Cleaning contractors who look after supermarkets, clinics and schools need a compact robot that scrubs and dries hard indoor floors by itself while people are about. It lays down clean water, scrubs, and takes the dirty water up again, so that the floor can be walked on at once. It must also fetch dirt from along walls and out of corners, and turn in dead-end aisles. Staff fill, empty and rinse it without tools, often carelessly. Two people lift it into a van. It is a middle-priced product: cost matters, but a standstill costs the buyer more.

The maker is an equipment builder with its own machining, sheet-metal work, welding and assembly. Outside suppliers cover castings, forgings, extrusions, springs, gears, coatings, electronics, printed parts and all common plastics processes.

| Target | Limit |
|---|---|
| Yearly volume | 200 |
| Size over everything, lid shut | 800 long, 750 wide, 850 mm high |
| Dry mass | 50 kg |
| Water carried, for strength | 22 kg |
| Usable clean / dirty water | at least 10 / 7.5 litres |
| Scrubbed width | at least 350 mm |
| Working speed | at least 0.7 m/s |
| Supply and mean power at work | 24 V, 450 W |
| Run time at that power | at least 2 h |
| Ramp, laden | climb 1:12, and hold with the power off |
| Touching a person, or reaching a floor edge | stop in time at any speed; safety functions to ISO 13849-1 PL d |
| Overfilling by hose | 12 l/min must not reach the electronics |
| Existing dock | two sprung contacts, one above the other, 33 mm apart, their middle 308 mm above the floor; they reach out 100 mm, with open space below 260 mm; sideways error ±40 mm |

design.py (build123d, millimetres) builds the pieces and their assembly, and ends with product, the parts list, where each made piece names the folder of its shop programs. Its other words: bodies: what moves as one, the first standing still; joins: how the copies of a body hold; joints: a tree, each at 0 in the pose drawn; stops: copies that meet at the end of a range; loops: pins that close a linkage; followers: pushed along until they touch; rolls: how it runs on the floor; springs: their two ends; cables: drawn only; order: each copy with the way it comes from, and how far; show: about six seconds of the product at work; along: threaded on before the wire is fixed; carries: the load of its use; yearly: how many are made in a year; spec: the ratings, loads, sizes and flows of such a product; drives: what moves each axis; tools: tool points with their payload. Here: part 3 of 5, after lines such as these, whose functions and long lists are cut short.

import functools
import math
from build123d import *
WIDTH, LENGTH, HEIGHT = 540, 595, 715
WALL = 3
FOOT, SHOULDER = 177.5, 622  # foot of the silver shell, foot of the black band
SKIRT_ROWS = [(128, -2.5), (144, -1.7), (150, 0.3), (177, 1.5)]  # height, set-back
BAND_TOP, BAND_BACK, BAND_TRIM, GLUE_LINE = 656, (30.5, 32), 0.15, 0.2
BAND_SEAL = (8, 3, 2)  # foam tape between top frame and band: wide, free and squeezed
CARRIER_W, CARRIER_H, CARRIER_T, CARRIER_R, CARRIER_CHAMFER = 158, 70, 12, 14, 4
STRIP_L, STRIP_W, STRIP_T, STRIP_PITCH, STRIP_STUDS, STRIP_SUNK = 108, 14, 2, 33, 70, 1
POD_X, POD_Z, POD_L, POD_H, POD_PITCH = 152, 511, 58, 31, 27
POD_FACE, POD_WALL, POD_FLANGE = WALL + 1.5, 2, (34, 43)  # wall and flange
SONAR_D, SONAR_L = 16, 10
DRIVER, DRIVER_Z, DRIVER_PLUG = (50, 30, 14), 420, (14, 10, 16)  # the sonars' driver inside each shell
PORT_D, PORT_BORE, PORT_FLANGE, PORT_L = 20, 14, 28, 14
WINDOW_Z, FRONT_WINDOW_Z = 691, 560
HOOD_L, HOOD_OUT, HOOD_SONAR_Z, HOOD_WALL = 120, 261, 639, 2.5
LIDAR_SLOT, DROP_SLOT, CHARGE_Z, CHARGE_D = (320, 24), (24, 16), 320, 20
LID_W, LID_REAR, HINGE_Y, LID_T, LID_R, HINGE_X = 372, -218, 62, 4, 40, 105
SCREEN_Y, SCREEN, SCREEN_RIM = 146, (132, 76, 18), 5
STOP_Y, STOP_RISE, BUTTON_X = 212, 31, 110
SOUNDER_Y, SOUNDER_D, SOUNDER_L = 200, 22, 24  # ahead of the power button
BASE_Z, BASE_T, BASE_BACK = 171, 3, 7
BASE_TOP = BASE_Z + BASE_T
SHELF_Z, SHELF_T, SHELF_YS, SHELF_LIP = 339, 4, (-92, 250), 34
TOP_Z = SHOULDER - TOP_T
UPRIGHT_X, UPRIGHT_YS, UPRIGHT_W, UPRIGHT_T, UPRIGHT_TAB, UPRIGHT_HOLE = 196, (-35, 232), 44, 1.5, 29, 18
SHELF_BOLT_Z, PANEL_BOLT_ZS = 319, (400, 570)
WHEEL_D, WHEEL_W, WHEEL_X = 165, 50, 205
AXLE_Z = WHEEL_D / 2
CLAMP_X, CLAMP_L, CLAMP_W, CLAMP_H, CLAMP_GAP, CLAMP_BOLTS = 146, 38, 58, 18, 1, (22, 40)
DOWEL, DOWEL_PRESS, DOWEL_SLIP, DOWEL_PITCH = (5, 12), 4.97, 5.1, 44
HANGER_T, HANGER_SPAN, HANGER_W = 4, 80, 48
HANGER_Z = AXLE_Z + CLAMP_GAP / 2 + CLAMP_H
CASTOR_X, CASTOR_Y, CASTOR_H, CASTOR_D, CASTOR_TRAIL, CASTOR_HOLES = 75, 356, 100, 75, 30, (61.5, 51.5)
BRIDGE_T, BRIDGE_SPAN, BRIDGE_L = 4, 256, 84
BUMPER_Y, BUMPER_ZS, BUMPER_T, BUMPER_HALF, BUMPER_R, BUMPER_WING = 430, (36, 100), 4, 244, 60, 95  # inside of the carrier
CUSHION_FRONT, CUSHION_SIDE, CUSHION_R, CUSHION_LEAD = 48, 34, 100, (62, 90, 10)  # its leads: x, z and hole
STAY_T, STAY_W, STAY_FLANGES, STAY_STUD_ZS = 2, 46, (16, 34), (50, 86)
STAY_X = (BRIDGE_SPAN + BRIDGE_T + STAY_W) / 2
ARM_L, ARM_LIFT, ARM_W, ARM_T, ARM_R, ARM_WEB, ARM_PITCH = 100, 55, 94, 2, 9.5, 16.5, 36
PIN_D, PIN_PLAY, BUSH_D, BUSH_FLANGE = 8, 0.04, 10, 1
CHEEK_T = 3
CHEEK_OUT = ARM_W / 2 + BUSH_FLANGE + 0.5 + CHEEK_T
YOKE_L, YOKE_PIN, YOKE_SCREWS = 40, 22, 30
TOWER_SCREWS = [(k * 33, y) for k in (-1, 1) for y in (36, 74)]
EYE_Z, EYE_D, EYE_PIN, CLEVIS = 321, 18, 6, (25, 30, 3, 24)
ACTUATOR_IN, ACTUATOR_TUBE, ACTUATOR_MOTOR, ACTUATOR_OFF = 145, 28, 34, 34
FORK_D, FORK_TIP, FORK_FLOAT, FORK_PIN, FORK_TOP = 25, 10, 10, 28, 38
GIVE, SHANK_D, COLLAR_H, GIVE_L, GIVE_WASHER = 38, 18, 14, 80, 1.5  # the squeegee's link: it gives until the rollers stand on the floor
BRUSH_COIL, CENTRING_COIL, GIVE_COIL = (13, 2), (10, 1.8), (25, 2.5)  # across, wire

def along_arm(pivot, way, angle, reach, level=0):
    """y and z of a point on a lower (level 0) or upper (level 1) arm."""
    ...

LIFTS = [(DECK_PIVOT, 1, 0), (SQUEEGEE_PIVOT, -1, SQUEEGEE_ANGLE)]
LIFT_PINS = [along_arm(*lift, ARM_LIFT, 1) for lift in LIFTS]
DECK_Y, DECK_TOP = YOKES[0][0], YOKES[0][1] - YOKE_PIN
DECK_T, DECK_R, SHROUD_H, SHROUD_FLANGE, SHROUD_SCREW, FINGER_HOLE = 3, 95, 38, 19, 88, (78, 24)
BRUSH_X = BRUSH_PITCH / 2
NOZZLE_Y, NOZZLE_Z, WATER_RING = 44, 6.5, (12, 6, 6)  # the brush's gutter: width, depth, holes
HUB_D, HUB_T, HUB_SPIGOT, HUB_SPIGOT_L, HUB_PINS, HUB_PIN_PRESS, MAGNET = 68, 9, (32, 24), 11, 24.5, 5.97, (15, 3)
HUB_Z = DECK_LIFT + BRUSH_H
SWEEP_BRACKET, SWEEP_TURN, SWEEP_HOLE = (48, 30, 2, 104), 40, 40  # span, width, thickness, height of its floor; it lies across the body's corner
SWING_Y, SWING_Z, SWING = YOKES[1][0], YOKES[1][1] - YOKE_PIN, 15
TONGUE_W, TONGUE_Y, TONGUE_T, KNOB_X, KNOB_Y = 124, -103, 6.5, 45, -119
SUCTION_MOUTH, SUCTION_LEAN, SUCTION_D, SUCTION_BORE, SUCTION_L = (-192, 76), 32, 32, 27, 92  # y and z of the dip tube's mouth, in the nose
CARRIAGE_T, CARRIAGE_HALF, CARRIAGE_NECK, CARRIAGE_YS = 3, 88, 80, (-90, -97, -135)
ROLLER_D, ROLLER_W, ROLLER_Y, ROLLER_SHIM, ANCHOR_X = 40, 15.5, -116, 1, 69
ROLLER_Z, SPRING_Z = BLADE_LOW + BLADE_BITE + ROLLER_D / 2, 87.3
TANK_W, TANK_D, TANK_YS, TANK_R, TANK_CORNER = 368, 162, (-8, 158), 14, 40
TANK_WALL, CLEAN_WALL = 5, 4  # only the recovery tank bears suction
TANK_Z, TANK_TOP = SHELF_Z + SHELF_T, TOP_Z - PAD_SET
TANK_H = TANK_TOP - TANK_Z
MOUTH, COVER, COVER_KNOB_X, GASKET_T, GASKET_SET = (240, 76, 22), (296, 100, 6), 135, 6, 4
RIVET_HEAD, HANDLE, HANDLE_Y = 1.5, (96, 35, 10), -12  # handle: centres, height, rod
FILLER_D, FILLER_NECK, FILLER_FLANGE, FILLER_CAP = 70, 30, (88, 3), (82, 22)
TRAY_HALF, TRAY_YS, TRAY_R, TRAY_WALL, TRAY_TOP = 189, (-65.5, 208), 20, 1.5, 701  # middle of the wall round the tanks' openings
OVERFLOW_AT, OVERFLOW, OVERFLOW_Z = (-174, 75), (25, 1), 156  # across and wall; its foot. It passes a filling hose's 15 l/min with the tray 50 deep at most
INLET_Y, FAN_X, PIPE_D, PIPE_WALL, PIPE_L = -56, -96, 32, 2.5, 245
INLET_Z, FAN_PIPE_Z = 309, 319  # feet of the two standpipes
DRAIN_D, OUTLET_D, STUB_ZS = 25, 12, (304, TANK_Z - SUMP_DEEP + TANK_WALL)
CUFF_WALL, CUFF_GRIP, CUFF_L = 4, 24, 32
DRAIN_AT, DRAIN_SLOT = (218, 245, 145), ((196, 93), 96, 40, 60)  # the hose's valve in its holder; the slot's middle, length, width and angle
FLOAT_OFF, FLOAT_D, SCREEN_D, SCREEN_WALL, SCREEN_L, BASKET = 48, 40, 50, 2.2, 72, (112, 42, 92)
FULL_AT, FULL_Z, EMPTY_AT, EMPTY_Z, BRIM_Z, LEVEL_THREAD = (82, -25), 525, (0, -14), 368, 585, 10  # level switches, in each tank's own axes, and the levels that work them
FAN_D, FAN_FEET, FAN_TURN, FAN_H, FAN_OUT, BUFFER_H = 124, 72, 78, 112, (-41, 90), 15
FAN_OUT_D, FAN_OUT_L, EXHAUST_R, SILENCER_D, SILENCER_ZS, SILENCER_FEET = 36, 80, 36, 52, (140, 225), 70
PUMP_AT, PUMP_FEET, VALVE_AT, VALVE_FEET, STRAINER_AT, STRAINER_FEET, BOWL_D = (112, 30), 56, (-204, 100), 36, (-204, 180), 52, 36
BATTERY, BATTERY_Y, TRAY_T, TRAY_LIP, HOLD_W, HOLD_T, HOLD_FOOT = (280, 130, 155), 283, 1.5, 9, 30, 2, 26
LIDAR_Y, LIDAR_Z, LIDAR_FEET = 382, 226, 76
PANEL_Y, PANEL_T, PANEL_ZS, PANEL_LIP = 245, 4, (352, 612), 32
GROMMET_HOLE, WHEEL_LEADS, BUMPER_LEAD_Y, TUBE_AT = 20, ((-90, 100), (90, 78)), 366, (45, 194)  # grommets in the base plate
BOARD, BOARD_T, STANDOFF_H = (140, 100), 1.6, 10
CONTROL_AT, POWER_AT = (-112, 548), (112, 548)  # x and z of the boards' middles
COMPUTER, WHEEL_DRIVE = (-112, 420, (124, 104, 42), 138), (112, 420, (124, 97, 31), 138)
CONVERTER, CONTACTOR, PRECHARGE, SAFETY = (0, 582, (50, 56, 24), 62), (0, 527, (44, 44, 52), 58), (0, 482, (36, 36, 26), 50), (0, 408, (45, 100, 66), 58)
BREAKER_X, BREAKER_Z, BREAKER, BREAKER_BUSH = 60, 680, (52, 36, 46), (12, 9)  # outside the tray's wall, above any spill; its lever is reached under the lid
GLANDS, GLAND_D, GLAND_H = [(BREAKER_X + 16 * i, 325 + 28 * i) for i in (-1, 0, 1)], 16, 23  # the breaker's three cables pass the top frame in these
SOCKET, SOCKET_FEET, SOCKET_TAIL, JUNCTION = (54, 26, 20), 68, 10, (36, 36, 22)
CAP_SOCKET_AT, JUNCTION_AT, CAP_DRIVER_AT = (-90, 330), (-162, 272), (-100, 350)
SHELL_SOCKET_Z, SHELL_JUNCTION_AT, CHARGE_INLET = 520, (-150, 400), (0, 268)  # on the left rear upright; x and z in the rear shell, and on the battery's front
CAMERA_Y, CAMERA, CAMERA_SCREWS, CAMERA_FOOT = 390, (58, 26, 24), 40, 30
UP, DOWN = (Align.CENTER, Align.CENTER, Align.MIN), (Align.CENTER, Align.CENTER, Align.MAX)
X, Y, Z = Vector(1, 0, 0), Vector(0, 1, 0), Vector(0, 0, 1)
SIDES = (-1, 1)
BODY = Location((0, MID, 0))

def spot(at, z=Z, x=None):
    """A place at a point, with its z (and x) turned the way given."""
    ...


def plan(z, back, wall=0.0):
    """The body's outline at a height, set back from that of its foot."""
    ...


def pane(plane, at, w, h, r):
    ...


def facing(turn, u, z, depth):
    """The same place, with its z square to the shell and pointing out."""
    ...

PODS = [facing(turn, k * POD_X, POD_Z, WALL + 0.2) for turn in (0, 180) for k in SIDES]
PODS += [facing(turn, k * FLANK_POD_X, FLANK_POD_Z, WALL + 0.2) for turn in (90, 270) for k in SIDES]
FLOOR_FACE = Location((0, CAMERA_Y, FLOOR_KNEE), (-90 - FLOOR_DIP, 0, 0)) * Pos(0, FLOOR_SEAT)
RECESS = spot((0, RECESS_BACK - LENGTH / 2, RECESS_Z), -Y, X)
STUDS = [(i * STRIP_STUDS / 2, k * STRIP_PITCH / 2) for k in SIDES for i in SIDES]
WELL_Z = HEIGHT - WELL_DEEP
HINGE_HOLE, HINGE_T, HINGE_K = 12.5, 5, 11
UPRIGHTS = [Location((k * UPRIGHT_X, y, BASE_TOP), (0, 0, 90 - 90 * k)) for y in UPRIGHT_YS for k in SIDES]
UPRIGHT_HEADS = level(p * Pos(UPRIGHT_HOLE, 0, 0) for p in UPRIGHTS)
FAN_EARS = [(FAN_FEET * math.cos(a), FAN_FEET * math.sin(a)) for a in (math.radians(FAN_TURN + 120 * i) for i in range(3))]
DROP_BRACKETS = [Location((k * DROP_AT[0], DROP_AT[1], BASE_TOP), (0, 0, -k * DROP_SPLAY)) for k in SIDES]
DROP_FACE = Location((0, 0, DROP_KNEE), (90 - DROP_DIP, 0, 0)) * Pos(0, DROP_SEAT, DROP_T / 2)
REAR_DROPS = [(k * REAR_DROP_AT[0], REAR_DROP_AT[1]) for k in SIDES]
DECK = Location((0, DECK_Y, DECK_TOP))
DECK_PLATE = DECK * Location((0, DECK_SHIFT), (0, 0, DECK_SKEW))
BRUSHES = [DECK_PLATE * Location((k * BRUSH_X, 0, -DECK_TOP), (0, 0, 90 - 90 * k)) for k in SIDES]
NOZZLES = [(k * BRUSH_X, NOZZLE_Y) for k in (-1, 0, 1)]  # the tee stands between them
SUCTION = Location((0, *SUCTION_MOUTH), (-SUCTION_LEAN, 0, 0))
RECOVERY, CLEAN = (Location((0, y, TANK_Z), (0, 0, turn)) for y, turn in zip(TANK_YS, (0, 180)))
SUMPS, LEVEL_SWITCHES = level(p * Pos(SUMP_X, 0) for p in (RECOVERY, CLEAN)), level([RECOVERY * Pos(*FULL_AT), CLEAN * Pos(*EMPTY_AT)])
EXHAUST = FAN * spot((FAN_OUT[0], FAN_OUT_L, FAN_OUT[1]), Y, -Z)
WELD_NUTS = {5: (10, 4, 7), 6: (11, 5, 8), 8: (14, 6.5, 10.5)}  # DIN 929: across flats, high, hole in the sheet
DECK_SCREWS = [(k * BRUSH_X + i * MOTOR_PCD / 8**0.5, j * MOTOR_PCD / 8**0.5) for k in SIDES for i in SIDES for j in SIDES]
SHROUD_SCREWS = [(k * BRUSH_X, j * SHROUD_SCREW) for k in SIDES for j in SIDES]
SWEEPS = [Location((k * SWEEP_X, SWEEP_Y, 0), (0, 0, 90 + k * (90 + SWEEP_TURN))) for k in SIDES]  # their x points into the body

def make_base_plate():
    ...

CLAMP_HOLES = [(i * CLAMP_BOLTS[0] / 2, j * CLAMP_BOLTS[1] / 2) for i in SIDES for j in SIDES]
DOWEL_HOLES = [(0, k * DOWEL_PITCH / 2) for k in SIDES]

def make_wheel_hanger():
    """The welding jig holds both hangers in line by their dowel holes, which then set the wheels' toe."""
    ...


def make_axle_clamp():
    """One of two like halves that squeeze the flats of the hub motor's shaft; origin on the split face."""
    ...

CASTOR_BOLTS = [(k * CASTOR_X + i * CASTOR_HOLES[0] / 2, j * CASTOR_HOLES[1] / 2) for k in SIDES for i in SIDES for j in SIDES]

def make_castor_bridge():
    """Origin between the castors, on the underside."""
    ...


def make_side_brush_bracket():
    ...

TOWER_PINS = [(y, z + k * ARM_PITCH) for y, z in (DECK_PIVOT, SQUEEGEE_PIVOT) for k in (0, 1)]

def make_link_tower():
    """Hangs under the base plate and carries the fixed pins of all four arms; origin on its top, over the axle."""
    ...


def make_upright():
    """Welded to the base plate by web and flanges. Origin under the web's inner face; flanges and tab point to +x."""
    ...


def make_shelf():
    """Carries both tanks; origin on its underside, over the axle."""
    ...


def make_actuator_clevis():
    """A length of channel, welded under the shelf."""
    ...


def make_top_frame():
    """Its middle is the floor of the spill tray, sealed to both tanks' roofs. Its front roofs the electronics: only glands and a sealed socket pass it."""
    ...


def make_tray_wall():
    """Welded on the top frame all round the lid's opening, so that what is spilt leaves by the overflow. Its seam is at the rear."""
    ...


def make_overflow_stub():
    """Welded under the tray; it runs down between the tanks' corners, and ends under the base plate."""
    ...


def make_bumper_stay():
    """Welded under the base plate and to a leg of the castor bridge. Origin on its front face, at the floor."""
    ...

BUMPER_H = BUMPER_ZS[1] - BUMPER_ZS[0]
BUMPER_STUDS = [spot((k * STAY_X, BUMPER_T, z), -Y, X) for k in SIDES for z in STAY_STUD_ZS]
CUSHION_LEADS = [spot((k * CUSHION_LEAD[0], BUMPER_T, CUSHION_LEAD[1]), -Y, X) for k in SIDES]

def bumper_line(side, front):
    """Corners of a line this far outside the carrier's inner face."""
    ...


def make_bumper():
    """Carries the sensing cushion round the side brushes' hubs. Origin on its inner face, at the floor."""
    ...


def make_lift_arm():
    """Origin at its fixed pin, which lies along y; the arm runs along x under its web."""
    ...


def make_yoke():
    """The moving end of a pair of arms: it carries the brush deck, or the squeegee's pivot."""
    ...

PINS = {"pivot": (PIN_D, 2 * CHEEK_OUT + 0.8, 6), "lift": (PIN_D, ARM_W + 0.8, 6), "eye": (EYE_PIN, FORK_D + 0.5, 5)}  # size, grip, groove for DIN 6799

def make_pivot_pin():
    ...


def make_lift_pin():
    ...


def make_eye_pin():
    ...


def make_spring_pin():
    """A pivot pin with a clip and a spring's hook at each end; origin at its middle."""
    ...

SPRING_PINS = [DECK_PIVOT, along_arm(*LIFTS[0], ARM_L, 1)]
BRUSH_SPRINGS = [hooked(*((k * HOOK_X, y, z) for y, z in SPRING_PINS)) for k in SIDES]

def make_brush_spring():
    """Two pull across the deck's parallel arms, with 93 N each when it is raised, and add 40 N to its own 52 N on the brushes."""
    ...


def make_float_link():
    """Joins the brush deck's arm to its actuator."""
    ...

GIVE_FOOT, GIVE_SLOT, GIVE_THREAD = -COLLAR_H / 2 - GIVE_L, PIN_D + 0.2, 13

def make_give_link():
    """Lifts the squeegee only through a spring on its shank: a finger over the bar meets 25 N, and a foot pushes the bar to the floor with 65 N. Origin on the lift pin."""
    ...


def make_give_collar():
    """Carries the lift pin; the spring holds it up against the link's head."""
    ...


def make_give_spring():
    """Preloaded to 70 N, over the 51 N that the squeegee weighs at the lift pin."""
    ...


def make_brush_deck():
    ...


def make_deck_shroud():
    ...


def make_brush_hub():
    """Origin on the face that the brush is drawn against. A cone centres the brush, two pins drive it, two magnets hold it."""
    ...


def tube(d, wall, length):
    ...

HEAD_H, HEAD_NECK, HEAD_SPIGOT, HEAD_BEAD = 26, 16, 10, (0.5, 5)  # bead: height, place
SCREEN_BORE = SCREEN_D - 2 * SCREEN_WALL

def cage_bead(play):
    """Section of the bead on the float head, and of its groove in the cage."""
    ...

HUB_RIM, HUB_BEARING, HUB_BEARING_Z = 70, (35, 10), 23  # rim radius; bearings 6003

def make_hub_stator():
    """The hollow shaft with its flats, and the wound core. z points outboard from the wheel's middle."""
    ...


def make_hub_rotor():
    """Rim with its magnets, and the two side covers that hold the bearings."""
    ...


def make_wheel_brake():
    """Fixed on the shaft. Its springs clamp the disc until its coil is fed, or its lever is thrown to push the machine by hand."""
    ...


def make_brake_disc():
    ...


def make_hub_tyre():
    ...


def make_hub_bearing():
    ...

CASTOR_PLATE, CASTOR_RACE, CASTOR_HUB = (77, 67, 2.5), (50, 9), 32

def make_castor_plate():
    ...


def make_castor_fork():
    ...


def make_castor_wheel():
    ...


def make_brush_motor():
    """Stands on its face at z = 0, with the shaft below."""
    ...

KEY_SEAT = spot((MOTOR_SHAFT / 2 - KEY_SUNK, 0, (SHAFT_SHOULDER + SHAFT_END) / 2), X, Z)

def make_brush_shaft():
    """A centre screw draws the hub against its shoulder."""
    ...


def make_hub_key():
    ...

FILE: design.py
def make_actuator_case():
    """Origin at the rear pin, which lies along y; the rod points to +z, and the motor lies at -x."""
    with BuildPart() as case:
        with BuildSketch(Plane.XY.offset(14)), Locations((-ACTUATOR_OFF / 2, 0)):
            SlotCenterToCenter(ACTUATOR_OFF, ACTUATOR_MOTOR + 4)
        extrude(amount=26)
        fillet(case.edges().group_by(Axis.Z)[0] + case.edges().group_by(Axis.Z)[-1], 2.5)
        Box(EYE_D, EYE_D, 15, align=UP)
        Cylinder(EYE_D / 2, EYE_D, rotation=(90, 0, 0))
        Cylinder(EYE_PIN / 2 + 0.05, EYE_D, rotation=(90, 0, 0), mode=Mode.SUBTRACT)
        with Locations((-ACTUATOR_OFF, 0, 40)):
            Cylinder(ACTUATOR_MOTOR / 2 - 1.5, 54, align=UP)
        with Locations((0, 0, 40)):
            Cylinder(ACTUATOR_TUBE / 2, ACTUATOR_IN - 56, align=UP)
            Cylinder(EYE_D / 2 + 0.05, ACTUATOR_IN, align=UP, mode=Mode.SUBTRACT)
    return case.part


def make_actuator_rod():
    with BuildPart() as rod:
        with Locations((0, 0, 40)):
            Cylinder(EYE_D / 2, ACTUATOR_IN + EYE_D / 2 - 40, align=UP)
        chamfer(rod.edges().group_by(Axis.Z)[-1], 1)
        with Locations(spot((0, 0, ACTUATOR_IN), Y)):
            Hole(EYE_PIN / 2)
    return rod.part


def make_suction_fan():
    """Motor below, fan housing above, inlet on top and outlet toward +y; origin under its mounting ring."""
    with BuildPart() as fan:
        with BuildSketch():
            Circle(46)
            for x, y in FAN_EARS:
                SlotCenterPoint((x / 2, y / 2), (x, y), 16)
            with Locations(FAN_EARS):
                Circle(2.25, mode=Mode.SUBTRACT)
        extrude(amount=4)
        Cylinder(40, FAN_H - 44, align=UP)
        with Locations((0, 0, FAN_H)):
            Cylinder(FAN_D / 2, 46, align=DOWN)
        fillet(fan.edges().group_by(Axis.Z)[-1], 8)
        Cylinder(PIPE_D / 2, FAN_H + 14, align=UP)
        with Locations(spot((FAN_OUT[0], 0, FAN_OUT[1]), Y)):
            Cylinder(FAN_OUT_D / 2, FAN_OUT_L, align=UP)
            Cylinder(FAN_OUT_D / 2 - 3, FAN_OUT_L, align=UP, mode=Mode.SUBTRACT)
        with Locations((0, 0, FAN_H - 8)):
            Cylinder(PIPE_D / 2 - PIPE_WALL, 30, align=UP, mode=Mode.SUBTRACT)
            Cylinder(FAN_D / 2 - 8, 30, align=DOWN, mode=Mode.SUBTRACT)  # the impellers' room
    return fan.part


def make_fan_mount():
    """Rubber buffer 15 x 15, with a stud M4 below and a tapped hole above."""
    with BuildPart() as mount:
        Cylinder(7.5, BUFFER_H, align=UP)
        Cylinder(2, 10, align=DOWN)
        with Locations((0, 0, BUFFER_H)):
            Hole(2, 5)
    return mount.part


def make_exhaust_elbow():
    """Origin on the end of the fan's outlet; it turns toward +x."""
    with BuildPart() as elbow:
        for r, mode in ((FAN_OUT_D / 2 + CUFF_WALL, Mode.ADD), (FAN_OUT_D / 2 - 0.5, Mode.SUBTRACT)):
            with BuildSketch():
                Circle(r)
            revolve(axis=Axis((EXHAUST_R, 0, 0), Y), revolution_arc=90, mode=mode)
            with Locations(Location(), spot((EXHAUST_R, 0, EXHAUST_R), -X)):
                Cylinder(r, ELBOW_GRIP, align=DOWN, mode=mode)
    return elbow.part


ELBOW_GRIP = 17


def make_silencer():
    """A closed case with a foam lining, which leads the wet air out under the base plate. Origin on top of its flange."""
    low, high = (z - BASE_Z for z in SILENCER_ZS)
    with BuildPart() as silencer:
        with Locations((0, 0, low)):
            Cylinder(SILENCER_D / 2, high - low, align=UP)
        Cylinder(FAN_OUT_D / 2, EXHAUST.position.Z - EXHAUST_R - BASE_Z, align=UP)
        with BuildSketch():
            Circle(SILENCER_D / 2 + 4)
            SlotCenterToCenter(SILENCER_FEET, 11)
            with GridLocations(SILENCER_FEET, 1, 2, 1):
                Circle(1.7, mode=Mode.SUBTRACT)
        extrude(amount=-3)
        Hole(FAN_OUT_D / 2 - 3)
    return silencer.part


@functools.cache
def hose_cuff(d):
    """The hose's moulded end; origin on the end of the pipe that it grips, which lies below."""
    with BuildPart() as cuff:
        with Locations((0, 0, -CUFF_GRIP)):
            Cylinder(d / 2 + CUFF_WALL, CUFF_L, align=UP)
        Hole(d / 2 - 0.02)
    return cuff.part


@functools.cache
def hose_clip(d):
    """Worm-drive clip, DIN 3017, as it lies on a cuff; its screw is at +y."""
    r = d / 2 + CUFF_WALL
    with BuildPart() as clip:
        Cylinder(r + 0.7, 9)
        with Locations(spot((0, r + 4, 0), X)):
            Cylinder(4, 20)
        Hole(r)
    return clip.part


def make_fan_sleeve():
    return tube(PIPE_D + 7, 4, 30)


def make_inlet_elbow():
    """Origin on the pipe's end; it turns toward +x."""
    with BuildPart() as elbow:
        for r, mode in ((PIPE_D / 2 + 3, Mode.ADD), (PIPE_D / 2 - PIPE_WALL, Mode.SUBTRACT)):
            with BuildSketch():
                Circle(r)
            revolve(axis=Axis((20, 0, 0), Y), revolution_arc=90, mode=mode)
        Cylinder(PIPE_D / 2 + 3, 16, align=DOWN)
        Cylinder(PIPE_D / 2 + 0.05, 16, align=DOWN, mode=Mode.SUBTRACT)
    return elbow.part


def make_fan_screen():
    with BuildPart() as screen:
        Cylinder(SCREEN_D / 2, SCREEN_L, align=DOWN)
        Cylinder(SCREEN_BORE / 2, SCREEN_L - 2, align=DOWN, mode=Mode.SUBTRACT)
        revolve(cage_bead(0.1), Axis.Z, mode=Mode.SUBTRACT)
        with Locations((0, 0, -14)), PolarLocations(SCREEN_D / 2, 12):
            Box(8, 8, SCREEN_L - 20, align=DOWN, mode=Mode.SUBTRACT)
        with Locations((0, 0, -SCREEN_L)), PolarLocations(FLOAT_D / 2 + 0.5, 6, 15):
            Box(3, 1.5, SCREEN_L - HEAD_SPIGOT - 1, align=(Align.MIN, Align.CENTER, Align.MIN))  # thin ribs guide the ball, and dirt passes between them
    return screen.part


def make_float_ball():
    with BuildPart() as ball:
        Sphere(FLOAT_D / 2)
    return ball.part


def level_switch(seat, *levels):
    """Reed switches in a stem, with a ring float at each level given; origin on the tank's floor, which its thread passes."""
    with BuildPart() as switch:
        extrude(socket(0, 17), 4)
        Cylinder(LEVEL_THREAD / 2, LEVEL_STUD, align=DOWN)
        Cylinder(4, levels[-1] - seat + 18, align=UP)
        with Locations([(0, 0, z - seat) for z in levels]):
            Cylinder(11, 22)
    return switch.part


LEVEL_STUD, LEVEL_SEATS = 14, [TANK_Z + wall + 0.1 for wall in (TANK_WALL, CLEAN_WALL)]


def make_full_switch():
    return level_switch(LEVEL_SEATS[0], FULL_Z)


def make_empty_switch():
    """Its upper float sets off the sounder when the clean tank is filled."""
    return level_switch(LEVEL_SEATS[1], EMPTY_Z, BRIM_Z)


def make_filler_neck():
    """Origin under its flange, which is welded to the clean tank's roof."""
    with BuildPart() as neck:
        Cylinder(FILLER_D / 2, FILLER_NECK, align=UP)
        Cylinder(FILLER_FLANGE[0] / 2, FILLER_FLANGE[1], align=UP)
        Cylinder(FILLER_D / 2, CLEAN_WALL, align=DOWN)
        Hole(FILLER_D / 2 - 4)
    return neck.part


def make_filler_cap():
    """Ribbed, with a bar to turn it by and a vent. Origin on the neck's rim."""
    d, deep = FILLER_CAP
    with BuildPart() as cap:
        with Locations((0, 0, 4)):
            Cylinder(d / 2, deep, align=DOWN)
            with PolarLocations(d / 2 + 1, 18):
                Hole(3.5)
            extrude(pane(Plane.XY.offset(4), (0, 0), d - 12, 12, 5), 18)
        Cylinder(FILLER_D / 2, deep, align=DOWN, mode=Mode.SUBTRACT)
        with Locations((0, 20)):
            Hole(1.5)
    return cap.part


def make_cover_handle():
    centres, high, rod = HANDLE
    with BuildPart() as handle:
        with BuildLine(Plane.XZ) as bow:
            FilletPolyline((-centres / 2, 0), (-centres / 2, high - rod / 2), (centres / 2, high - rod / 2), (centres / 2, 0), radius=12)
        with BuildSketch(), Locations((-centres / 2, 0)):
            Circle(rod / 2)
        sweep(path=bow.line)
        with GridLocations(centres, 1, 2, 1):
            Cylinder(2, 10, align=UP, mode=Mode.SUBTRACT)
    return handle.part


VALVE_NECK, VALVE_BARB, HOLDER_T = 32, -38, 0.8


def make_drain_valve():
    """Ends the drain hose. Origin in its holder; the hose comes from -z."""
    with BuildPart() as valve:
        with Locations((0, 0, VALVE_BARB)):
            Cylinder(DRAIN_D / 2, 96, align=UP)
        Cylinder(VALVE_NECK / 2, 26)
        with Locations((0, 0, 28)):
            Cylinder(20, 32)
        with Locations(spot((0, 0, 28), X, Y)):
            Cylinder(6, 26, align=UP)
            with Locations((0, 0, 26)):
                Box(40, 9, 8, align=UP)  # its handle, shut
        Hole(10)
    return valve.part


def make_hose_holder():
    """A tool clip of spring strip; origin on the pipe's axis, back toward +z."""
    back = BASE_Z - DRAIN_AT[2]
    with BuildPart() as holder:
        with BuildSketch(Plane.XZ):
            for t, mode in ((HOLDER_T, Mode.ADD), (0, Mode.SUBTRACT)):
                Circle(VALVE_NECK / 2 - 0.02 + t, mode=mode)
                Rectangle(16 + 2 * t, back - HOLDER_T + t, align=(Align.CENTER, Align.MIN), mode=mode)
            Rectangle(VALVE_NECK - 4, VALVE_NECK, align=(Align.CENTER, Align.MAX), mode=Mode.SUBTRACT)
        extrude(amount=8, both=True)
        Hole(2.25)
    return holder.part


def make_outlet_fitting():
    """Pushed onto the stub above it; origin on the stub's end."""
    with BuildPart() as fitting:
        Cylinder(OUTLET_D / 2 + 4, 14, align=UP)
        Cylinder(OUTLET_D / 2 + 4, 4, align=DOWN)
        Cylinder(3.5, OUTLET_L, align=DOWN)
        Cylinder(OUTLET_D / 2 - 0.02, 14, align=UP, mode=Mode.SUBTRACT)
        Hole(2)
    return fitting.part


OUTLET_L, STRAINER_H, STRAINER_BARB, BARB_H = 16, 40, 34, 16


def make_strainer():
    """Stands on the base plate, with its inlet on top. Its bowl hangs through the plate, and is unscrewed from under the skirt."""
    with BuildPart() as strainer:
        add(footed((40, 40, STRAINER_H - 14), STRAINER_FEET, 3.4))
        Cylinder(BOWL_D / 2, 46, align=DOWN)
        fillet(strainer.edges().group_by(Axis.Z)[0], 6)
        for place, length in ((Location((0, 0, BARB_H)), STRAINER_H - BARB_H), (spot((0, 0, BARB_H), -Y), STRAINER_BARB)):
            with Locations(place):
                Cylinder(3.5, length, align=UP)
                Cylinder(2, length, align=UP, mode=Mode.SUBTRACT)
    return strainer.part


def footed(size, pitch, hole=4.5, t=3):
    """A case on a foot with two screw holes, along x."""
    with BuildPart() as case:
        extrude(pane(Plane.XY, (0, 0), *size[:2], 4), size[2])
        chamfer(case.edges().group_by(Axis.Z)[-1], 1.5)
        with BuildSketch():
            SlotCenterToCenter(pitch, 11)
            with GridLocations(pitch, 1, 2, 1):
                Circle(hole / 2, mode=Mode.SUBTRACT)
        extrude(amount=t)
    return case.part


def make_water_pump():
    with BuildPart() as pump:
        add(footed((44, 36, 46), PUMP_FEET, 3.4))
        with Locations(spot((0, -18, 24), -Y)):
            Cylinder(18, 52, align=UP)
        with Locations([(k * 12, 0, 46) for k in SIDES]):
            Cylinder(3.5, 12, align=UP)
            Hole(2, 12)
    return pump.part


def make_water_valve():
    with BuildPart() as valve:
        add(footed((24, 30, 26), VALVE_FEET, 3.4))
        Cylinder(12, 58, align=UP)  # coil
        with Locations(spot((0, 0, BARB_H), Y)):
            Cylinder(3.5, 54)
            Cylinder(2, 54, mode=Mode.SUBTRACT)
    return valve.part


BARB_L = 22


def deck_fitting(barbs):
    """A square body on a thread G1/8, with barbs for 6 mm tube that point the ways given."""
    with BuildPart() as fitting:
        Box(11, 11, 12, align=UP)
        Cylinder(9.728 / 2, 7, align=DOWN)
        for r, mode in ((3.5, Mode.ADD), (2, Mode.SUBTRACT)):
            with Locations([spot((0, 0, NOZZLE_Z), way) for way in barbs]):
                Cylinder(r, BARB_L, align=UP, mode=mode)
    return fitting.part


def make_water_nozzle():
    """Its small jet, like the other's, shares the flow evenly."""
    with BuildPart() as nozzle:
        add(deck_fitting([X]))
        with Locations((0, 0, NOZZLE_Z)):
            Cylinder(0.75, 14, align=DOWN, mode=Mode.SUBTRACT)
    return nozzle.part


def make_water_tee():
    return deck_fitting([X, -X, Z])


BATTERY_POLES = [(46, 46), (100, 46)]  # plus, minus

def make_battery():
    with BuildPart() as pack:
        Box(*BATTERY, align=UP)
        fillet(pack.edges(), 4)
        with Locations([(x, y, BATTERY[2]) for x, y in BATTERY_POLES]):
            Cylinder(8, 6, align=UP)
        with Locations(spot((CHARGE_INLET[0], BATTERY[1] / 2, CHARGE_INLET[1] - BASE_TOP - TRAY_T), Y)):
            Hole(INLET[0] / 2, INLET[1] + 1)
    return pack.part


def panel_unit(unit):
    return footed(*unit[2:])


def finned(unit):
    _, _, (w, h, d), _ = unit
    with BuildPart() as case:
        add(panel_unit(unit))
        with Locations((0, 0, d)), GridLocations(8, 1, int(w / 8) - 2, 1):
            Box(4, h - 30, 5, align=DOWN, mode=Mode.SUBTRACT)
    return case.part


def make_computer():
    return finned(COMPUTER)


def make_wheel_drive():
    return finned(WHEEL_DRIVE)


def make_converter():
    return panel_unit(CONVERTER)


def make_contactor():
    return panel_unit(CONTACTOR)


def make_precharge_relay():
    return panel_unit(PRECHARGE)


def make_safety_controller():
    return panel_unit(SAFETY)


def make_breaker():
    """Origin on the face that its bush draws against the wall; its lever is the main switch."""
    d, length = BREAKER_BUSH
    with BuildPart() as breaker:
        extrude(pane(Plane.XY, (0, 0), *BREAKER[:2], 4), -BREAKER[2])
        Cylinder(d / 2, length, align=UP)
        Cone(2, 2.5, length + 16, align=UP)
    return breaker.part


def make_breaker_boot():
    """A nut in a rubber boot, whose rib seals on the wall."""
    d, length = BREAKER_BUSH
    with BuildPart() as boot:
        extrude(socket(0, 17), length - 2)
        Cone(8.4, 4, length + 17, align=UP)
        Cylinder(d / 2, length - 1, align=UP, mode=Mode.SUBTRACT)
        Cylinder(3, length + 15.5, align=UP, mode=Mode.SUBTRACT)
    return boot.part


def make_cable_gland():
    with BuildPart() as gland:
        extrude(socket(0, 19), 5.5)
        Cylinder(GLAND_D / 2, 7, align=DOWN)
        Cylinder(9.4, GLAND_H, align=UP)
        fillet(gland.edges().group_by(Axis.Z)[-1], 4)
        Hole(3.6)
    return gland.part


PLUG_H = 22


def make_shell_socket():
    with BuildPart() as case:
        add(footed(SOCKET, SOCKET_FEET))
        extrude(pane(Plane.XY.offset(SOCKET[2]), (0, 0), SOCKET[0] - 10, SOCKET[1] - 10, 3), -10, mode=Mode.SUBTRACT)
    return case.part


def make_cap_socket():
    """Its gasket seals on the top frame."""
    with BuildPart() as case:
        add(make_shell_socket())
        extrude(pane(Plane.XY, (0, 0), SOCKET[0] - 10, SOCKET[1] - 10, 3), -SOCKET_TAIL)
    return case.part


def make_loom_plug():
    """Origin on the socket's top; its cable leaves by a long side."""
    with BuildPart() as case:
        extrude(pane(Plane.XY, (0, 0), SOCKET[0] - 4, SOCKET[1] - 4, 4), PLUG_H)
        extrude(pane(Plane.XY, (0, 0), SOCKET[0] - 10, SOCKET[1] - 10, 3), -9)
    return case.part


CHARGE_PLUG, INLET = (24, 22), (14, 10)  # across and long: the plug's body, and its nose in the battery


def make_sonar_driver():
    """Origin on its back, which is bonded to the wall; its socket faces -y."""
    with BuildPart() as case:
        extrude(pane(Plane.XY, (0, 0), *DRIVER[:2], 3), -DRIVER[2])
        with Locations(DRIVER_SOCKET):
            Box(DRIVER_PLUG[0] - 4, DRIVER_PLUG[1] - 4, 8, align=DOWN, mode=Mode.SUBTRACT)
    return case.part


DRIVER_SOCKET = spot((0, -DRIVER[1] / 2, -DRIVER[2] / 2 - 1), -Y, X)


def make_sonar_plug():
    with BuildPart() as case:
        extrude(pane(Plane.XY, (0, 0), *DRIVER_PLUG[:2], 2), DRIVER_PLUG[2])
        Box(DRIVER_PLUG[0] - 4, DRIVER_PLUG[1] - 4, 7, align=DOWN)
    return case.part


def make_loom_junction():
    with BuildPart() as case:
        extrude(pane(Plane.XY, (0, 0), *JUNCTION[:2], 4), -JUNCTION[2])
    return case.part


def make_charge_socket():
    """Origin under its flange."""
    with BuildPart() as inlet:
        Cylinder(CHARGE_D / 2 + 4, 5, align=UP)
        chamfer(inlet.edges().group_by(Axis.Z)[-1], 1.5)
        Cylinder(CHARGE_D / 2, CHARGE_L, align=DOWN)
        with Locations((0, 0, 5)):
            Hole(8, 1)
    return inlet.part


CHARGE_L = 22


def make_bumper_cushion():
    """Foam in a skin, over two contact strips, left and right. It shares the carrier's origin."""
    with BuildPart() as cushion:
        with BuildSketch(Plane.XY.offset(BUMPER_ZS[0])):
            with BuildLine():
                inner = FilletPolyline(bumper_line(BUMPER_T, BUMPER_T), radius=BUMPER_R + BUMPER_T)
                outer = FilletPolyline(bumper_line(BUMPER_T + CUSHION_SIDE, BUMPER_T + CUSHION_FRONT), radius=CUSHION_R)
                for end in (0, 1):
                    Line(inner @ end, outer @ end)
            make_face()
        extrude(amount=BUMPER_H, dir=Z)
        with Locations(CUSHION_LEADS):
            Cylinder(CUSHION_LEAD[2] / 2 - 0.3, BUMPER_T + 2, align=UP)
    return cushion.part


def make_lidar():
    with BuildPart() as lidar:
        add(footed((60, 60, LIDAR_Z - BASE_TOP - 16), LIDAR_FEET, 3.4))
        with Locations((0, 0, LIDAR_Z - BASE_TOP)):
            Cone(28, 24, 32)  # the window that its mirror turns in
    return lidar.part


def make_depth_camera():
    with BuildPart() as camera:
        extrude(pane(Plane.XY, (0, 0), *CAMERA[:2], 8), CAMERA[2])
        with GridLocations(CAMERA_SCREWS, 1, 2, 1):
            Cylinder(1.5, 6, align=UP, mode=Mode.SUBTRACT)
        with Locations((0, 0, CAMERA[2])), GridLocations(18, 1, 3, 1):
            Hole(5, 1)
    return camera.part


def make_rear_camera():
    with BuildPart() as camera:
        extrude(pane(Plane.XY, (0, 0), 44, 20, 4), -12)
        Hole(5, 1)
    return camera.part


def make_dock_camera():
    with BuildPart() as camera:
        Cylinder(PORT_BORE / 2 - 0.05, 22, align=DOWN)
        Hole(4.5, 1)
    return camera.part


def make_sonar():
    with BuildPart() as sonar:
        Cylinder(SONAR_D / 2, SONAR_L - 1, align=UP)
        chamfer(sonar.edges().group_by(Axis.Z)[-1], 0.8)
    return sonar.part


def make_drop_sensor():
    """An M12 x 1 barrel, whose hexagon seats on z = 0."""
    with BuildPart() as sensor:
        extrude(socket(0, 14), 4)
        Cylinder(5.5, 18, align=UP)
        Cylinder(6, 24, align=DOWN)
    return sensor.part


def make_screen():
    w, h, deep = SCREEN
    with BuildPart() as screen:
        extrude(pane(Plane.XY, (0, 0), w + 2 * SCREEN_RIM, h + 2 * SCREEN_RIM, 6), 1.5)
        extrude(pane(Plane.XY, (0, 0), w, h, 4), -deep)
    return screen.part


STOP_COLLAR, STOP_HEAD, STOP_TRAVEL, STOP_DEEP = 12, 14, 4, 47


def make_stop_body():
    with BuildPart() as body:
        Cylinder(14.75, STOP_COLLAR, align=UP)
        fillet(body.edges().group_by(Axis.Z)[-1], 1.2)
        Cylinder(11, 14, align=DOWN)
        with Locations((0, 0, STOP_COLLAR)):
            Hole(9.1, STOP_TRAVEL + 3)
    return body.part


def make_stop_head():
    with BuildPart() as head:
        with Locations((0, 0, STOP_RISE)):
            Cylinder(15, STOP_HEAD, align=DOWN)
            fillet(head.edges().group_by(Axis.Z)[-1], 6)
            Cylinder(9, STOP_RISE - STOP_COLLAR + 3, align=DOWN)
    return head.part


def make_stop_nut():
    with BuildPart() as nut:
        Cylinder(14.5, 6, align=DOWN)
        with PolarLocations(14.5, 12):
            Hole(1.5)
        Hole(11)
    return nut.part


def make_stop_contacts():
    with BuildPart() as contacts:
        with Locations((0, 0, -14)):
            Box(29, 29, 6, align=DOWN)
            with GridLocations(1, 10, 1, 2):
                Box(38, 9.7, STOP_DEEP - 14, align=DOWN)
    return contacts.part


def make_power_button():
    with BuildPart() as button:
        Cone(11, 9.5, 1.8, align=UP)
        Cylinder(9.5, 26, align=DOWN)
        with Locations((0, 0, 1.8)):
            Hole(7, 0.5)
    return button.part


def make_sounder():
    with BuildPart() as sounder:
        Cone(SOUNDER_D / 2 + 3, SOUNDER_D / 2 + 1.5, 2, align=UP)
        Cylinder(SOUNDER_D / 2, SOUNDER_L, align=DOWN)
        with Locations((0, 0, 2)), PolarLocations(6, 6):
            Hole(1.5, 1.5)  # its diaphragm lies under these
    return sounder.part


def make_band_seal():
    """Foam tape, laid round the top frame's edge."""
    wide, high, _ = BAND_SEAL
    with BuildPart() as seal:
        with BuildSketch():
            add(plan(0, BAND_BACK[0]))
            add(plan(0, BAND_BACK[0], wide), mode=Mode.SUBTRACT)
        extrude(amount=high)
    return seal.part


def make_ring_terminal():
    """For a stud M4 and 2.5 mm2; its barrel points to -x."""
    with BuildPart() as terminal:
        with BuildSketch():
            Circle(4)
            Rectangle(12, 4, align=(Align.MAX, Align.CENTER))
            Circle(2.15, mode=Mode.SUBTRACT)
        extrude(amount=TERMINAL_T)
        with Locations(spot((-9, 0, 2.8), -X)):
            Cylinder(2.8, TERMINAL_L - 9, align=UP)
    return terminal.part


TERMINAL_T, TERMINAL_L = 0.8, 20


def hinge_leaf(side, low, high):
    """A leaf of a friction hinge 40 x 40: its back lies on z = 0, its pin along x."""
    with BuildPart() as leaf:
        with Locations((0, side * 12.9)):
            Box(40, 14.2, HINGE_T, align=UP)
        with Locations(((low + high) / 2, side * 3)):
            Box(high - low, 6, HINGE_T, align=UP)
        with Locations(spot(((low + high) / 2, 0, HINGE_K / 2), X)):
            Cylinder(HINGE_K / 2, high - low)
            Hole(2.5)
        with Locations([(k * HINGE_HOLE, side * HINGE_HOLE, HINGE_T) for k in SIDES]):
            CounterSinkHole(2.15, 4.5, counter_sink_angle=90) if side > 0 else Hole(2)  # the moving leaf is tapped
    return leaf.part


def make_fixed_leaf():
    with BuildPart() as leaf:
        add(hinge_leaf(1, -20, 4.8))
        with Locations(spot((0, 0, HINGE_K / 2), X)):
            Cylinder(2.5, 40)
    return leaf.part


def make_moving_leaf():
    return hinge_leaf(-1, 5, 20)


def make_lid_buffer():
    with BuildPart() as foot:
        Cylinder(5, HINGE_T, align=UP)
    return foot.part


def star_knob(stud):
    """DIN 6336, 32 across, with a stud M6."""
    with BuildPart() as knob:
        with BuildSketch(Plane.XY.offset(10)) as star:
            Circle(16)
            with PolarLocations(18, 7):
                Circle(4.8, mode=Mode.SUBTRACT)
            fillet(star.vertices(), 1.9)
        extrude(amount=11)
        Cylinder(6, 10, align=UP)
        Cylinder(3, stud, align=DOWN)
    return knob.part


KNOB_STUD, COVER_STUD = 20, 25


def make_rivet_nut():
    with BuildPart() as nut:
        Cylinder(6.5, RIVET_HEAD, align=UP)
        Cylinder(4.5, 21, align=DOWN)
        Cylinder(3, 2 * 18, mode=Mode.SUBTRACT)
    return nut.part


STANDOFF_M = 3  # both threads, major diameter
STANDOFF_PITCH = 0.5  # thread pitch
STANDOFF_L = 10  # length of the hexagon, the height that it gives
STANDOFF_STUD = 6  # stud length
STANDOFF_AF = 5.5  # width across flats
STANDOFF_DEPTH = 6  # female thread depth


def make_standoff():
    up, down = (Align.CENTER, Align.CENTER, Align.MIN), (Align.CENTER, Align.CENTER, Align.MAX)
    with BuildPart() as standoff:
        Cylinder(0.59 * STANDOFF_AF, STANDOFF_L, align=up)
        chamfer(standoff.edges().filter_by(GeomType.CIRCLE), 0.08 * STANDOFF_AF)  # turned ends, which cut the hexagon's corners
        with BuildSketch():
            RegularPolygon(STANDOFF_AF / 2, 6, major_radius=False, rotation=30)
        extrude(amount=STANDOFF_L, mode=Mode.INTERSECT)
        with Locations((0, 0, STANDOFF_L)):
            Cylinder(STANDOFF_M / 2, STANDOFF_DEPTH, align=down, mode=Mode.SUBTRACT)  # female thread, at its major diameter
        Cylinder(STANDOFF_M / 2 - 0.65 * STANDOFF_PITCH, 1.5 * STANDOFF_PITCH, align=down)  # undercut
        with Locations((0, 0, -1.5 * STANDOFF_PITCH)):
            Cylinder(STANDOFF_M / 2, STANDOFF_STUD - 1.5 * STANDOFF_PITCH, align=down)  # stud
        chamfer(standoff.edges().group_by(Axis.Z)[0], 0.6 * STANDOFF_PITCH)
    return standoff.part


def make_grommet():
    """A snap bushing: origin under its flange."""
    with BuildPart() as bush:
        Cylinder(GROMMET_HOLE / 2 + 2, 1.5, align=UP)
        Cylinder(GROMMET_HOLE / 2 - 0.1, BASE_T + 0.1, align=DOWN)
        with Locations((0, 0, -BASE_T - 0.1)):
            Cone(GROMMET_HOLE / 2 - 0.4, GROMMET_HOLE / 2 + 0.4, 5, align=DOWN)
        Hole(GROMMET_HOLE / 2 - 1.3)
        with PolarLocations(0, 3, 0, 180):
            Box(GROMMET_HOLE + 2, 2, 10, align=DOWN, mode=Mode.SUBTRACT)
    return bush.part


# ---- Standard parts; threads are drawn plain
HEADS = {"ISO4762": {5: (8.5, 5, 4), 6: (10, 6, 5), 8: (13, 8, 6)}, "ISO7380": {3: (5.7, 1.65, 2), 4: (7.6, 2.2, 2.5), 5: (9.5, 2.75, 3)}}  # head across, high, key


def socket(z, across):
    with BuildSketch(Plane.XY.offset(z)) as key:
        RegularPolygon(across / 2, 6, major_radius=False)
    return key.sketch


@functools.cache
def screw(standard, d, length):
    across, high, key = HEADS[standard][d]
    with BuildPart() as part:
        Cylinder(across / 2, high, align=UP)
        fillet(part.edges().group_by(Axis.Z)[-1], 0.8 * high if standard == "ISO7380" else 0.5)
        Cylinder(d / 2, length, align=DOWN)
        extrude(socket(high, key), -0.55 * high, mode=Mode.SUBTRACT)
    return part.part


def button(d, length):
    return screw("ISO7380", d, length)


@functools.cache
def sunk_screw(d, length):
    with BuildPart() as part:
        Cone(d / 2, 1.12 * d, 0.62 * d, align=DOWN)
        Cylinder(d / 2, length, align=DOWN)
        extrude(socket(0, 0.625 * d), -0.44 * d, mode=Mode.SUBTRACT)
    return part.part


@functools.cache
def tapping_screw(d, length):
    with BuildPart() as part:
        Cylinder(0.95 * d, 0.8 * d, align=UP)
        fillet(part.edges().group_by(Axis.Z)[-1], 0.35 * d)
        Cylinder(d / 2, length, align=DOWN)
        chamfer(part.edges().group_by(Axis.Z)[0], 0.38 * d)
        with Locations((0, 0, 0.8 * d)), PolarLocations(0, 2, 0, 180):
            Box(d, 0.2 * d, d, mode=Mode.SUBTRACT)
    return part.part


@functools.cache
def lock_nut(d):
    across, high, top = {4: (7, 3.2, 5), 5: (8, 4.7, 6.2), 6: (10, 5.2, 7), 8: (13, 6.8, 9.2)}[d]
    with BuildPart() as part:
        extrude(socket(0, across), high)
        Cylinder(0.46 * across, top, align=UP)
        Hole(d / 2)
    return part.part


@functools.cache
def thin_nut(d, across, high):
    with BuildPart() as part:
        extrude(socket(0, across), high)
        Hole(d / 2)
    return part.part


@functools.cache
def weld_nut(d):
    across, high, hole = WELD_NUTS[d]
    with BuildPart() as part:
        extrude(socket(0, across), high)
        Cylinder(hole / 2 - 0.05, 0.7, align=DOWN)
        Hole(d / 2)
    return part.part


@functools.cache
def shoulder_screw(d, length):
    """ISO 7379; origin at the shoulder's end."""
    thread, reach, across, high, key = {6: (5, 9.5, 10, 4.5, 3), 8: (6, 11, 13, 5.5, 4)}[d]
    with BuildPart() as part:
        Cylinder(thread / 2, reach, align=DOWN)
        Cylinder(d / 2 - 0.01, length, align=UP)
        with Locations((0, 0, length)):
            Cylinder(across / 2, high, align=UP)
        extrude(socket(length + high, key), -3, mode=Mode.SUBTRACT)
    return part.part


@functools.cache
def set_screw(d, length):
    with BuildPart() as part:
        Cylinder(d / 2, length, align=DOWN)
        chamfer(part.edges().group_by(Axis.Z)[0], 0.12 * d)
        extrude(socket(0, d / 2), -0.45 * d, mode=Mode.SUBTRACT)
    return part.part


@functools.cache
def stepped(upper, lower, bore=0):
    """A round part with one size (across, long) above z = 0 and another below: bushes, clinch nuts, spacers, pins."""
    with BuildPart() as part:
        for size, align in ((upper, UP), (lower, DOWN)):
            if size:
                Cylinder(size[0] / 2, size[1], align=align)
        if bore:
            Hole(bore / 2)
    return part.part


@functools.cache
def e_clip(groove):
    with BuildPart() as clip:
        with BuildSketch():
            Circle(groove / 2 + 3)
            Circle(groove / 2, mode=Mode.SUBTRACT)
            Rectangle(groove, 0.84 * groove, align=(Align.MIN, Align.CENTER), mode=Mode.SUBTRACT)
        extrude(amount=0.7)
    return clip.part


# ================================================================ Where the copies stand
def all_at(places, piece):
    return [place * piece for place in places]


def grid(points, z, way=Z, at=Location()):
    """Places over level points, with their z turned one way."""
    return [at * spot((x, y, z), way, X) for x, y in points]


def outward(x, y, z):
    return [spot((k * x, y, z), X * k, Y) for k in SIDES]


def arm_place(pivot, way, angle, level):
    c, s = math.cos(math.radians(angle)), math.sin(math.radians(angle))
    return spot((0, *along_arm(pivot, way, angle, 0, level)), (0, -way * s, c), (0, way * c, s))


def across(points, half):
    """Places for pins that go in from the right."""
    return [spot((half, y, z), X, Y) for y, z in points]


def clips(places, kind):
    return [p * Pos(0, 0, -PINS[kind][1] - 0.75) for p in places]


def on_panel(x, z, out=0.0):
    return spot((x, PANEL_Y + PANEL_T + out, z), Y, -X)


HUBS = outward(WHEEL_X, 0, AXLE_Z)
CLAMPS = [spot((k * CLAMP_X, 0, AXLE_Z + j * CLAMP_GAP / 2), Z * j, X) for j in (1, -1) for k in SIDES]
BRIDGE = Location((0, CASTOR_Y, CASTOR_H))
CASTORS = [Location((k * CASTOR_X, CASTOR_Y, CASTOR_H), (0, 0, 90)) for k in SIDES]
SWEEP_FACE = SWEEP_BRACKET[3] + SWEEP_BRACKET[2]
SWEEP_MOTORS = [p * spot((0, 0, SWEEP_FACE), -Z, X) for p in SWEEPS]
BUMPER = Location((0, BUMPER_Y, 0))
DROPS = [p * DROP_FACE for p in DROP_BRACKETS] + grid(REAR_DROPS, SKIRT_ROWS[-1][0])
ARMS = [arm_place(*lift, level) for lift in LIFTS for level in (0, 1)]
BUSHES = [arm * spot((x, k * ARM_W / 2, 0), Y * k) for arm in ARMS for x in (0, ARM_L) for k in SIDES]
YOKE_PINS = [along_arm(*lift, ARM_L, level) for lift in LIFTS for level in (0, 1)]
PIVOTS, LIFTERS = across([p for p in TOWER_PINS + YOKE_PINS if p not in SPRING_PINS], CHEEK_OUT), across(LIFT_PINS, ARM_W / 2)
SPRING_CLIPS = [p for y, z in SPRING_PINS for p in outward(PINS["pivot"][1] / 2 + 0.05, y, z)]
EYES = across([(y, z + FORK_PIN) for y, z in LIFT_PINS] + [(y, EYE_Z) for y, _ in LIFT_PINS], FORK_D / 2)
ACTUATORS = [spot((0, y, EYE_Z), -Z, -Y) for y, _ in LIFT_PINS]
RODS = [spot((0, y, z + FORK_PIN + ACTUATOR_IN), -Z, -Y) for y, z in LIFT_PINS]
GIVE_AT = Location((0, *LIFT_PINS[1]))
JETS = [DECK_PLATE * Location((k * BRUSH_X, NOZZLE_Y), (0, 0, 90 + 90 * k)) for k in SIDES]
TEE = DECK_PLATE * Pos(0, NOZZLE_Y)
SWING_AT = Location((0, SWING_Y, SWING_Z))
ROLLERS = outward(CARRIAGE_HALF, ROLLER_Y, ROLLER_Z)
COVER_AT = RECOVERY * Pos(0, 0, TANK_H + GASKET_SET)
COVER_KNOBS = [(k * COVER_KNOB_X, 0) for k in SIDES]
YOKE_HOLES, KNOBS, ANCHORS = ([(k * x, y) for k in SIDES] for x, y in ((YOKE_SCREWS, 0), (KNOB_X, KNOB_Y), (ANCHOR_X, KNOB_Y)))
PIPES = [Location((0, INLET_Y, INLET_Z)), Location((FAN_X, TANK_YS[0], FAN_PIPE_Z))]
FLOAT_HEAD = PIPES[1] * Pos(FLOAT_OFF, 0, PIPE_L + 1 + HEAD_NECK)
FLOAT_AT = FLOAT_HEAD * Pos(0, 0, 2 + FLOAT_D / 2 - SCREEN_L)
FLOAT_RISE = SCREEN_L - 2 - HEAD_SPIGOT - FLOAT_D / 2 - math.sqrt((FLOAT_D / 2) ** 2 - (PIPE_D / 2 - PIPE_WALL) ** 2)
DRAIN_VALVE = spot(DRAIN_AT, Y, X)
SUCTION_ENDS = [spot(PIPES[0].position, -Z, X), SUCTION * Pos(0, 0, SUCTION_L)]
DRAIN_ENDS = [spot((*SUMPS[0], STUB_ZS[0]), -Z, X), DRAIN_VALVE * Pos(0, 0, VALVE_BARB) * Rot(180, 0, 0) * Rot(0, 0, 180)]
BREAKER_AT = spot((BREAKER_X, TRAY_YS[1] + TRAY_WALL / 2, BREAKER_Z), -Y, X)
CAP_SOCKET, SHELL_SOCKET = Location((*CAP_SOCKET_AT, SHOULDER)), spot((-UPRIGHT_X - UPRIGHT_T, UPRIGHT_YS[0], SHELL_SOCKET_Z), -X, Z)
CAP_PLUG, SHELL_PLUG = (p * Pos(0, 0, SOCKET[2]) for p in (CAP_SOCKET, SHELL_SOCKET))
CHARGE_PLUG_AT = spot((CHARGE_INLET[0], BATTERY_Y + BATTERY[1] / 2, CHARGE_INLET[1]), Y, X)
JUNCTIONS = [Location((*JUNCTION_AT, HEIGHT - WALL)), BODY * facing(0, *SHELL_JUNCTION_AT, WALL + 0.1)]
DRIVERS = [BODY * facing(turn, 0, DRIVER_Z, WALL + 0.15) for turn in (0, 180, 90, 270)] + [Location((*CAP_DRIVER_AT, HEIGHT - WALL))]
SONAR_PLUGS = [p * DRIVER_SOCKET for p in DRIVERS]
CAMERAS = [spot((0, CAMERA_Y, FRONT_WINDOW_Z), Y, X), FLOOR_FACE]
HINGES = [BODY * Pos(k * HINGE_X, HINGE_Y, WELL_Z) for k in SIDES]
STOP_AT, BUTTON_AT, SOUNDER_AT = (BODY * Pos(x, y, HEIGHT) for x, y in ((0, STOP_Y), (BUTTON_X, SCREEN_Y), (BUTTON_X, SOUNDER_Y)))
HOODS = [BODY * Rot(0, 0, turn) for turn in (180, 0)]
SONARS = [BODY * pod * Pos(k * POD_PITCH / 2, 0, POD_FACE - SONAR_L) for pod in PODS for k in SIDES] + [hood * spot((HOOD_OUT - SONAR_L, 0, HOOD_SONAR_Z), X) for hood in HOODS]
STRIP_FACE = CARRIER_T - STRIP_SUNK + STRIP_T
BOARDS = [on_panel(*at, STANDOFF_H) for at in (CONTROL_AT, POWER_AT)]
PANEL_BOLTS = [p for z in PANEL_BOLT_ZS for p in outward(UPRIGHT_X, UPRIGHT_YS[1], z)]
SHELF_BOLTS = [p for y in UPRIGHT_YS for p in outward(UPRIGHT_X, y, SHELF_BOLT_Z)]
INWARD = Rot(180, 0, 0)
STUD_L, TERMINALS = 30, grid(STUDS[::2], -WALL - 5, -Z, BODY * RECESS)

if __name__ == "__main__":
    clinch_nut, m4_nut, barrel_nut = stepped((8.7, 2), (6.4, 0.9), 5), lock_nut(4), thin_nut(12, 18, 6)
    assembly = Compound(children=[
        # Frame and running gear
        Location((0, 0, BASE_Z)) * make_base_plate(),  # Base plate-1
        *all_at([Location((k * CLAMP_X, 0, HANGER_Z)) for k in SIDES], make_wheel_hanger()),  # Wheel hanger
        BRIDGE * make_castor_bridge(),  # Castor bridge-1
        *all_at([p * Pos(0, 0, SWEEP_BRACKET[3]) for p in SWEEPS], make_side_brush_bracket()),  # Side brush bracket
        *all_at(CLAMPS, make_axle_clamp()),  # Axle clamp
        *all_at([p for clamp in CLAMPS[2:] for p in grid(CLAMP_HOLES, CLAMP_H, Z, clamp)], screw("ISO4762", 6, 50)),  # Axle screw
        *all_at([p for k in SIDES for p in grid(CLAMP_HOLES, HANGER_Z + HANGER_T, Z, Pos(k * CLAMP_X, 0))], weld_nut(6)),  # Axle nut
        *all_at([p for k in SIDES for p in grid(DOWEL_HOLES, HANGER_Z + HANGER_T - DOWEL[1], Z, Pos(k * CLAMP_X, 0))], stepped(DOWEL, None)),  # Axle dowel
        *all_at(HUBS, make_hub_stator()),  # Hub motor stator
        *all_at([p * Pos(0, 0, k * HUB_BEARING_Z) for p in HUBS for k in SIDES], make_hub_bearing()),  # Hub motor bearing
        *all_at(HUBS, make_hub_rotor()),  # Hub motor rotor
        *all_at(HUBS, make_hub_tyre()),  # Tyre
        *all_at(HUBS, make_wheel_brake()),  # Wheel brake
        *all_at(HUBS, make_brake_disc()),  # Brake disc
        *all_at([Location(p.position) for p in CASTORS], make_castor_plate()),  # Castor plate
        *all_at(CASTORS, make_castor_fork()),  # Castor fork
        *all_at(CASTORS, make_castor_wheel()),  # Castor wheel
        *all_at(grid(CASTOR_BOLTS, -CASTOR_PLATE[2], -Z, BRIDGE), screw("ISO4762", 8, 16)),  # Castor bolt
        *all_at(grid(CASTOR_BOLTS, BRIDGE_T, Z, BRIDGE), weld_nut(8)),  # Castor nut
        *all_at(UPRIGHTS, make_upright()),  # Upright
        *all_at(grid(UPRIGHT_HEADS, TOP_Z - UPRIGHT_T, -Z), clinch_nut),  # Upright nut
        Location((0, 0, SHELF_Z)) * make_shelf(),  # Shelf-1
        *all_at([Location((0, y, SHELF_Z)) for y, _ in LIFT_PINS], make_actuator_clevis()),  # Actuator clevis
        *all_at([p * Pos(0, 0, -SHELF_T) * INWARD for p in SHELF_BOLTS], clinch_nut),  # Shelf nut
        *all_at([p * Pos(0, 0, UPRIGHT_T) for p in SHELF_BOLTS], button(5, 10)),  # Shelf screw
        BODY * Pos(0, 0, TOP_Z) * make_top_frame(),  # Top frame-1
        *all_at(grid(UPRIGHT_HEADS, SHOULDER), button(5, 10)),  # Top frame screw
        Location((0, 0, SHOULDER)) * make_tray_wall(),  # Tray wall-1
        Location((*OVERFLOW_AT, OVERFLOW_Z)) * make_overflow_stub(),  # Overflow stub-1
        # Bumper
        *all_at([BUMPER * Pos(k * STAY_X, 0) for k in SIDES], make_bumper_stay()),  # Bumper stay
        BUMPER * make_bumper(),  # Bumper-1
        BUMPER * make_bumper_cushion(),  # Bumper cushion-1
        *all_at([BUMPER * p for p in BUMPER_STUDS], stepped((5, 15), None)),  # Bumper stud
        *all_at([BUMPER * p * Pos(0, 0, BUMPER_T + STAY_T) for p in BUMPER_STUDS], lock_nut(5)),  # Bumper nut
        # Lifts
        Location((0, 0, BASE_Z)) * make_link_tower(),  # Link tower-1
        *all_at(grid(TOWER_SCREWS, BASE_TOP), button(5, 12)),  # Tower screw
        *all_at(grid(TOWER_SCREWS, BASE_Z - CHEEK_T, -Z), weld_nut(5)),  # Tower nut
        *all_at(ARMS, make_lift_arm()),  # Lift arm
        *all_at(BUSHES, stepped((15, BUSH_FLANGE), (BUSH_D, 4.5), PIN_D + 0.02)),  # Arm bush
        *all_at([DECK, SWING_AT], make_yoke()),  # Yoke
        *all_at(PIVOTS, make_pivot_pin()),  # Pivot pin
        *all_at(LIFTERS, make_lift_pin()),  # Lift pin
        *all_at(across(SPRING_PINS, 0), make_spring_pin()),  # Spring pin
        *all_at(clips(PIVOTS, "pivot") + clips(LIFTERS, "lift") + SPRING_CLIPS, e_clip(6)),  # Pin clip
        *all_at([spot(a, b - a) for a, b in BRUSH_SPRINGS], make_brush_spring()),  # Brush spring
        Location((0, *LIFT_PINS[0])) * make_float_link(),  # Float link-1
        GIVE_AT * make_give_link(),  # Give link-1
        GIVE_AT * make_give_collar(),  # Give collar-1
        GIVE_AT * Pos(0, 0, GIVE_FOOT) * make_give_spring(),  # Give spring-1
        GIVE_AT * Pos(0, 0, GIVE_FOOT) * INWARD * stepped((GIVE_COIL[0], GIVE_WASHER), None, 5.3),  # Give washer-1
        GIVE_AT * Pos(0, 0, GIVE_FOOT - GIVE_WASHER) * INWARD * button(5, 12),  # Give screw-1
        *all_at(EYES, make_eye_pin()),  # Eye pin
        *all_at(clips(EYES, "eye"), e_clip(5)),  # Eye clip

        *all_at(ACTUATORS, make_actuator_case()),  # Actuator case
        *all_at(RODS, make_actuator_rod()),  # Actuator rod
        # Brushes
        DECK_PLATE * make_brush_deck(),  # Brush deck-1
        *all_at(grid(YOKE_HOLES, -DECK_T, -Z, DECK), button(5, 10)),  # Deck screw
        DECK_PLATE * make_deck_shroud(),  # Deck shroud-1
        *all_at(grid(SHROUD_SCREWS, WALL, Z, DECK_PLATE), button(4, 12)),  # Shroud screw
        *all_at(grid(SHROUD_SCREWS, -DECK_T, -Z, DECK_PLATE), m4_nut),  # Shroud nut
        *all_at(JETS, make_water_nozzle()),  # Water nozzle
        TEE * make_water_tee(),  # Water tee-1
        *all_at(grid(NOZZLES, -DECK_T, -Z, DECK_PLATE), thin_nut(9.728, 14, 4)),  # Nozzle nut
        *all_at([p * Pos(0, 0, DECK_TOP) for p in BRUSHES], make_brush_motor()),  # Brush motor
        *all_at([p * Pos(0, 0, DECK_TOP) for p in BRUSHES], make_brush_shaft()),  # Brush shaft
        *all_at(grid(DECK_SCREWS, -DECK_T, -Z, DECK_PLATE), button(5, 12)),  # Brush motor screw
        *all_at([p * Pos(0, 0, HUB_Z) for p in BRUSHES], make_brush_hub()),  # Brush hub
        *all_at([p * Pos(0, 0, DECK_TOP) * KEY_SEAT for p in BRUSHES], make_hub_key()),  # Hub key
        *all_at([p * spot((0, 0, HUB_Z - HUB_SPIGOT_L), -Z) for p in BRUSHES], stepped((15, 1), None, 5.3)),  # Hub washer
        *all_at([p * spot((0, 0, HUB_Z - HUB_SPIGOT_L - 1), -Z) for p in BRUSHES], button(5, 12)),  # Hub screw
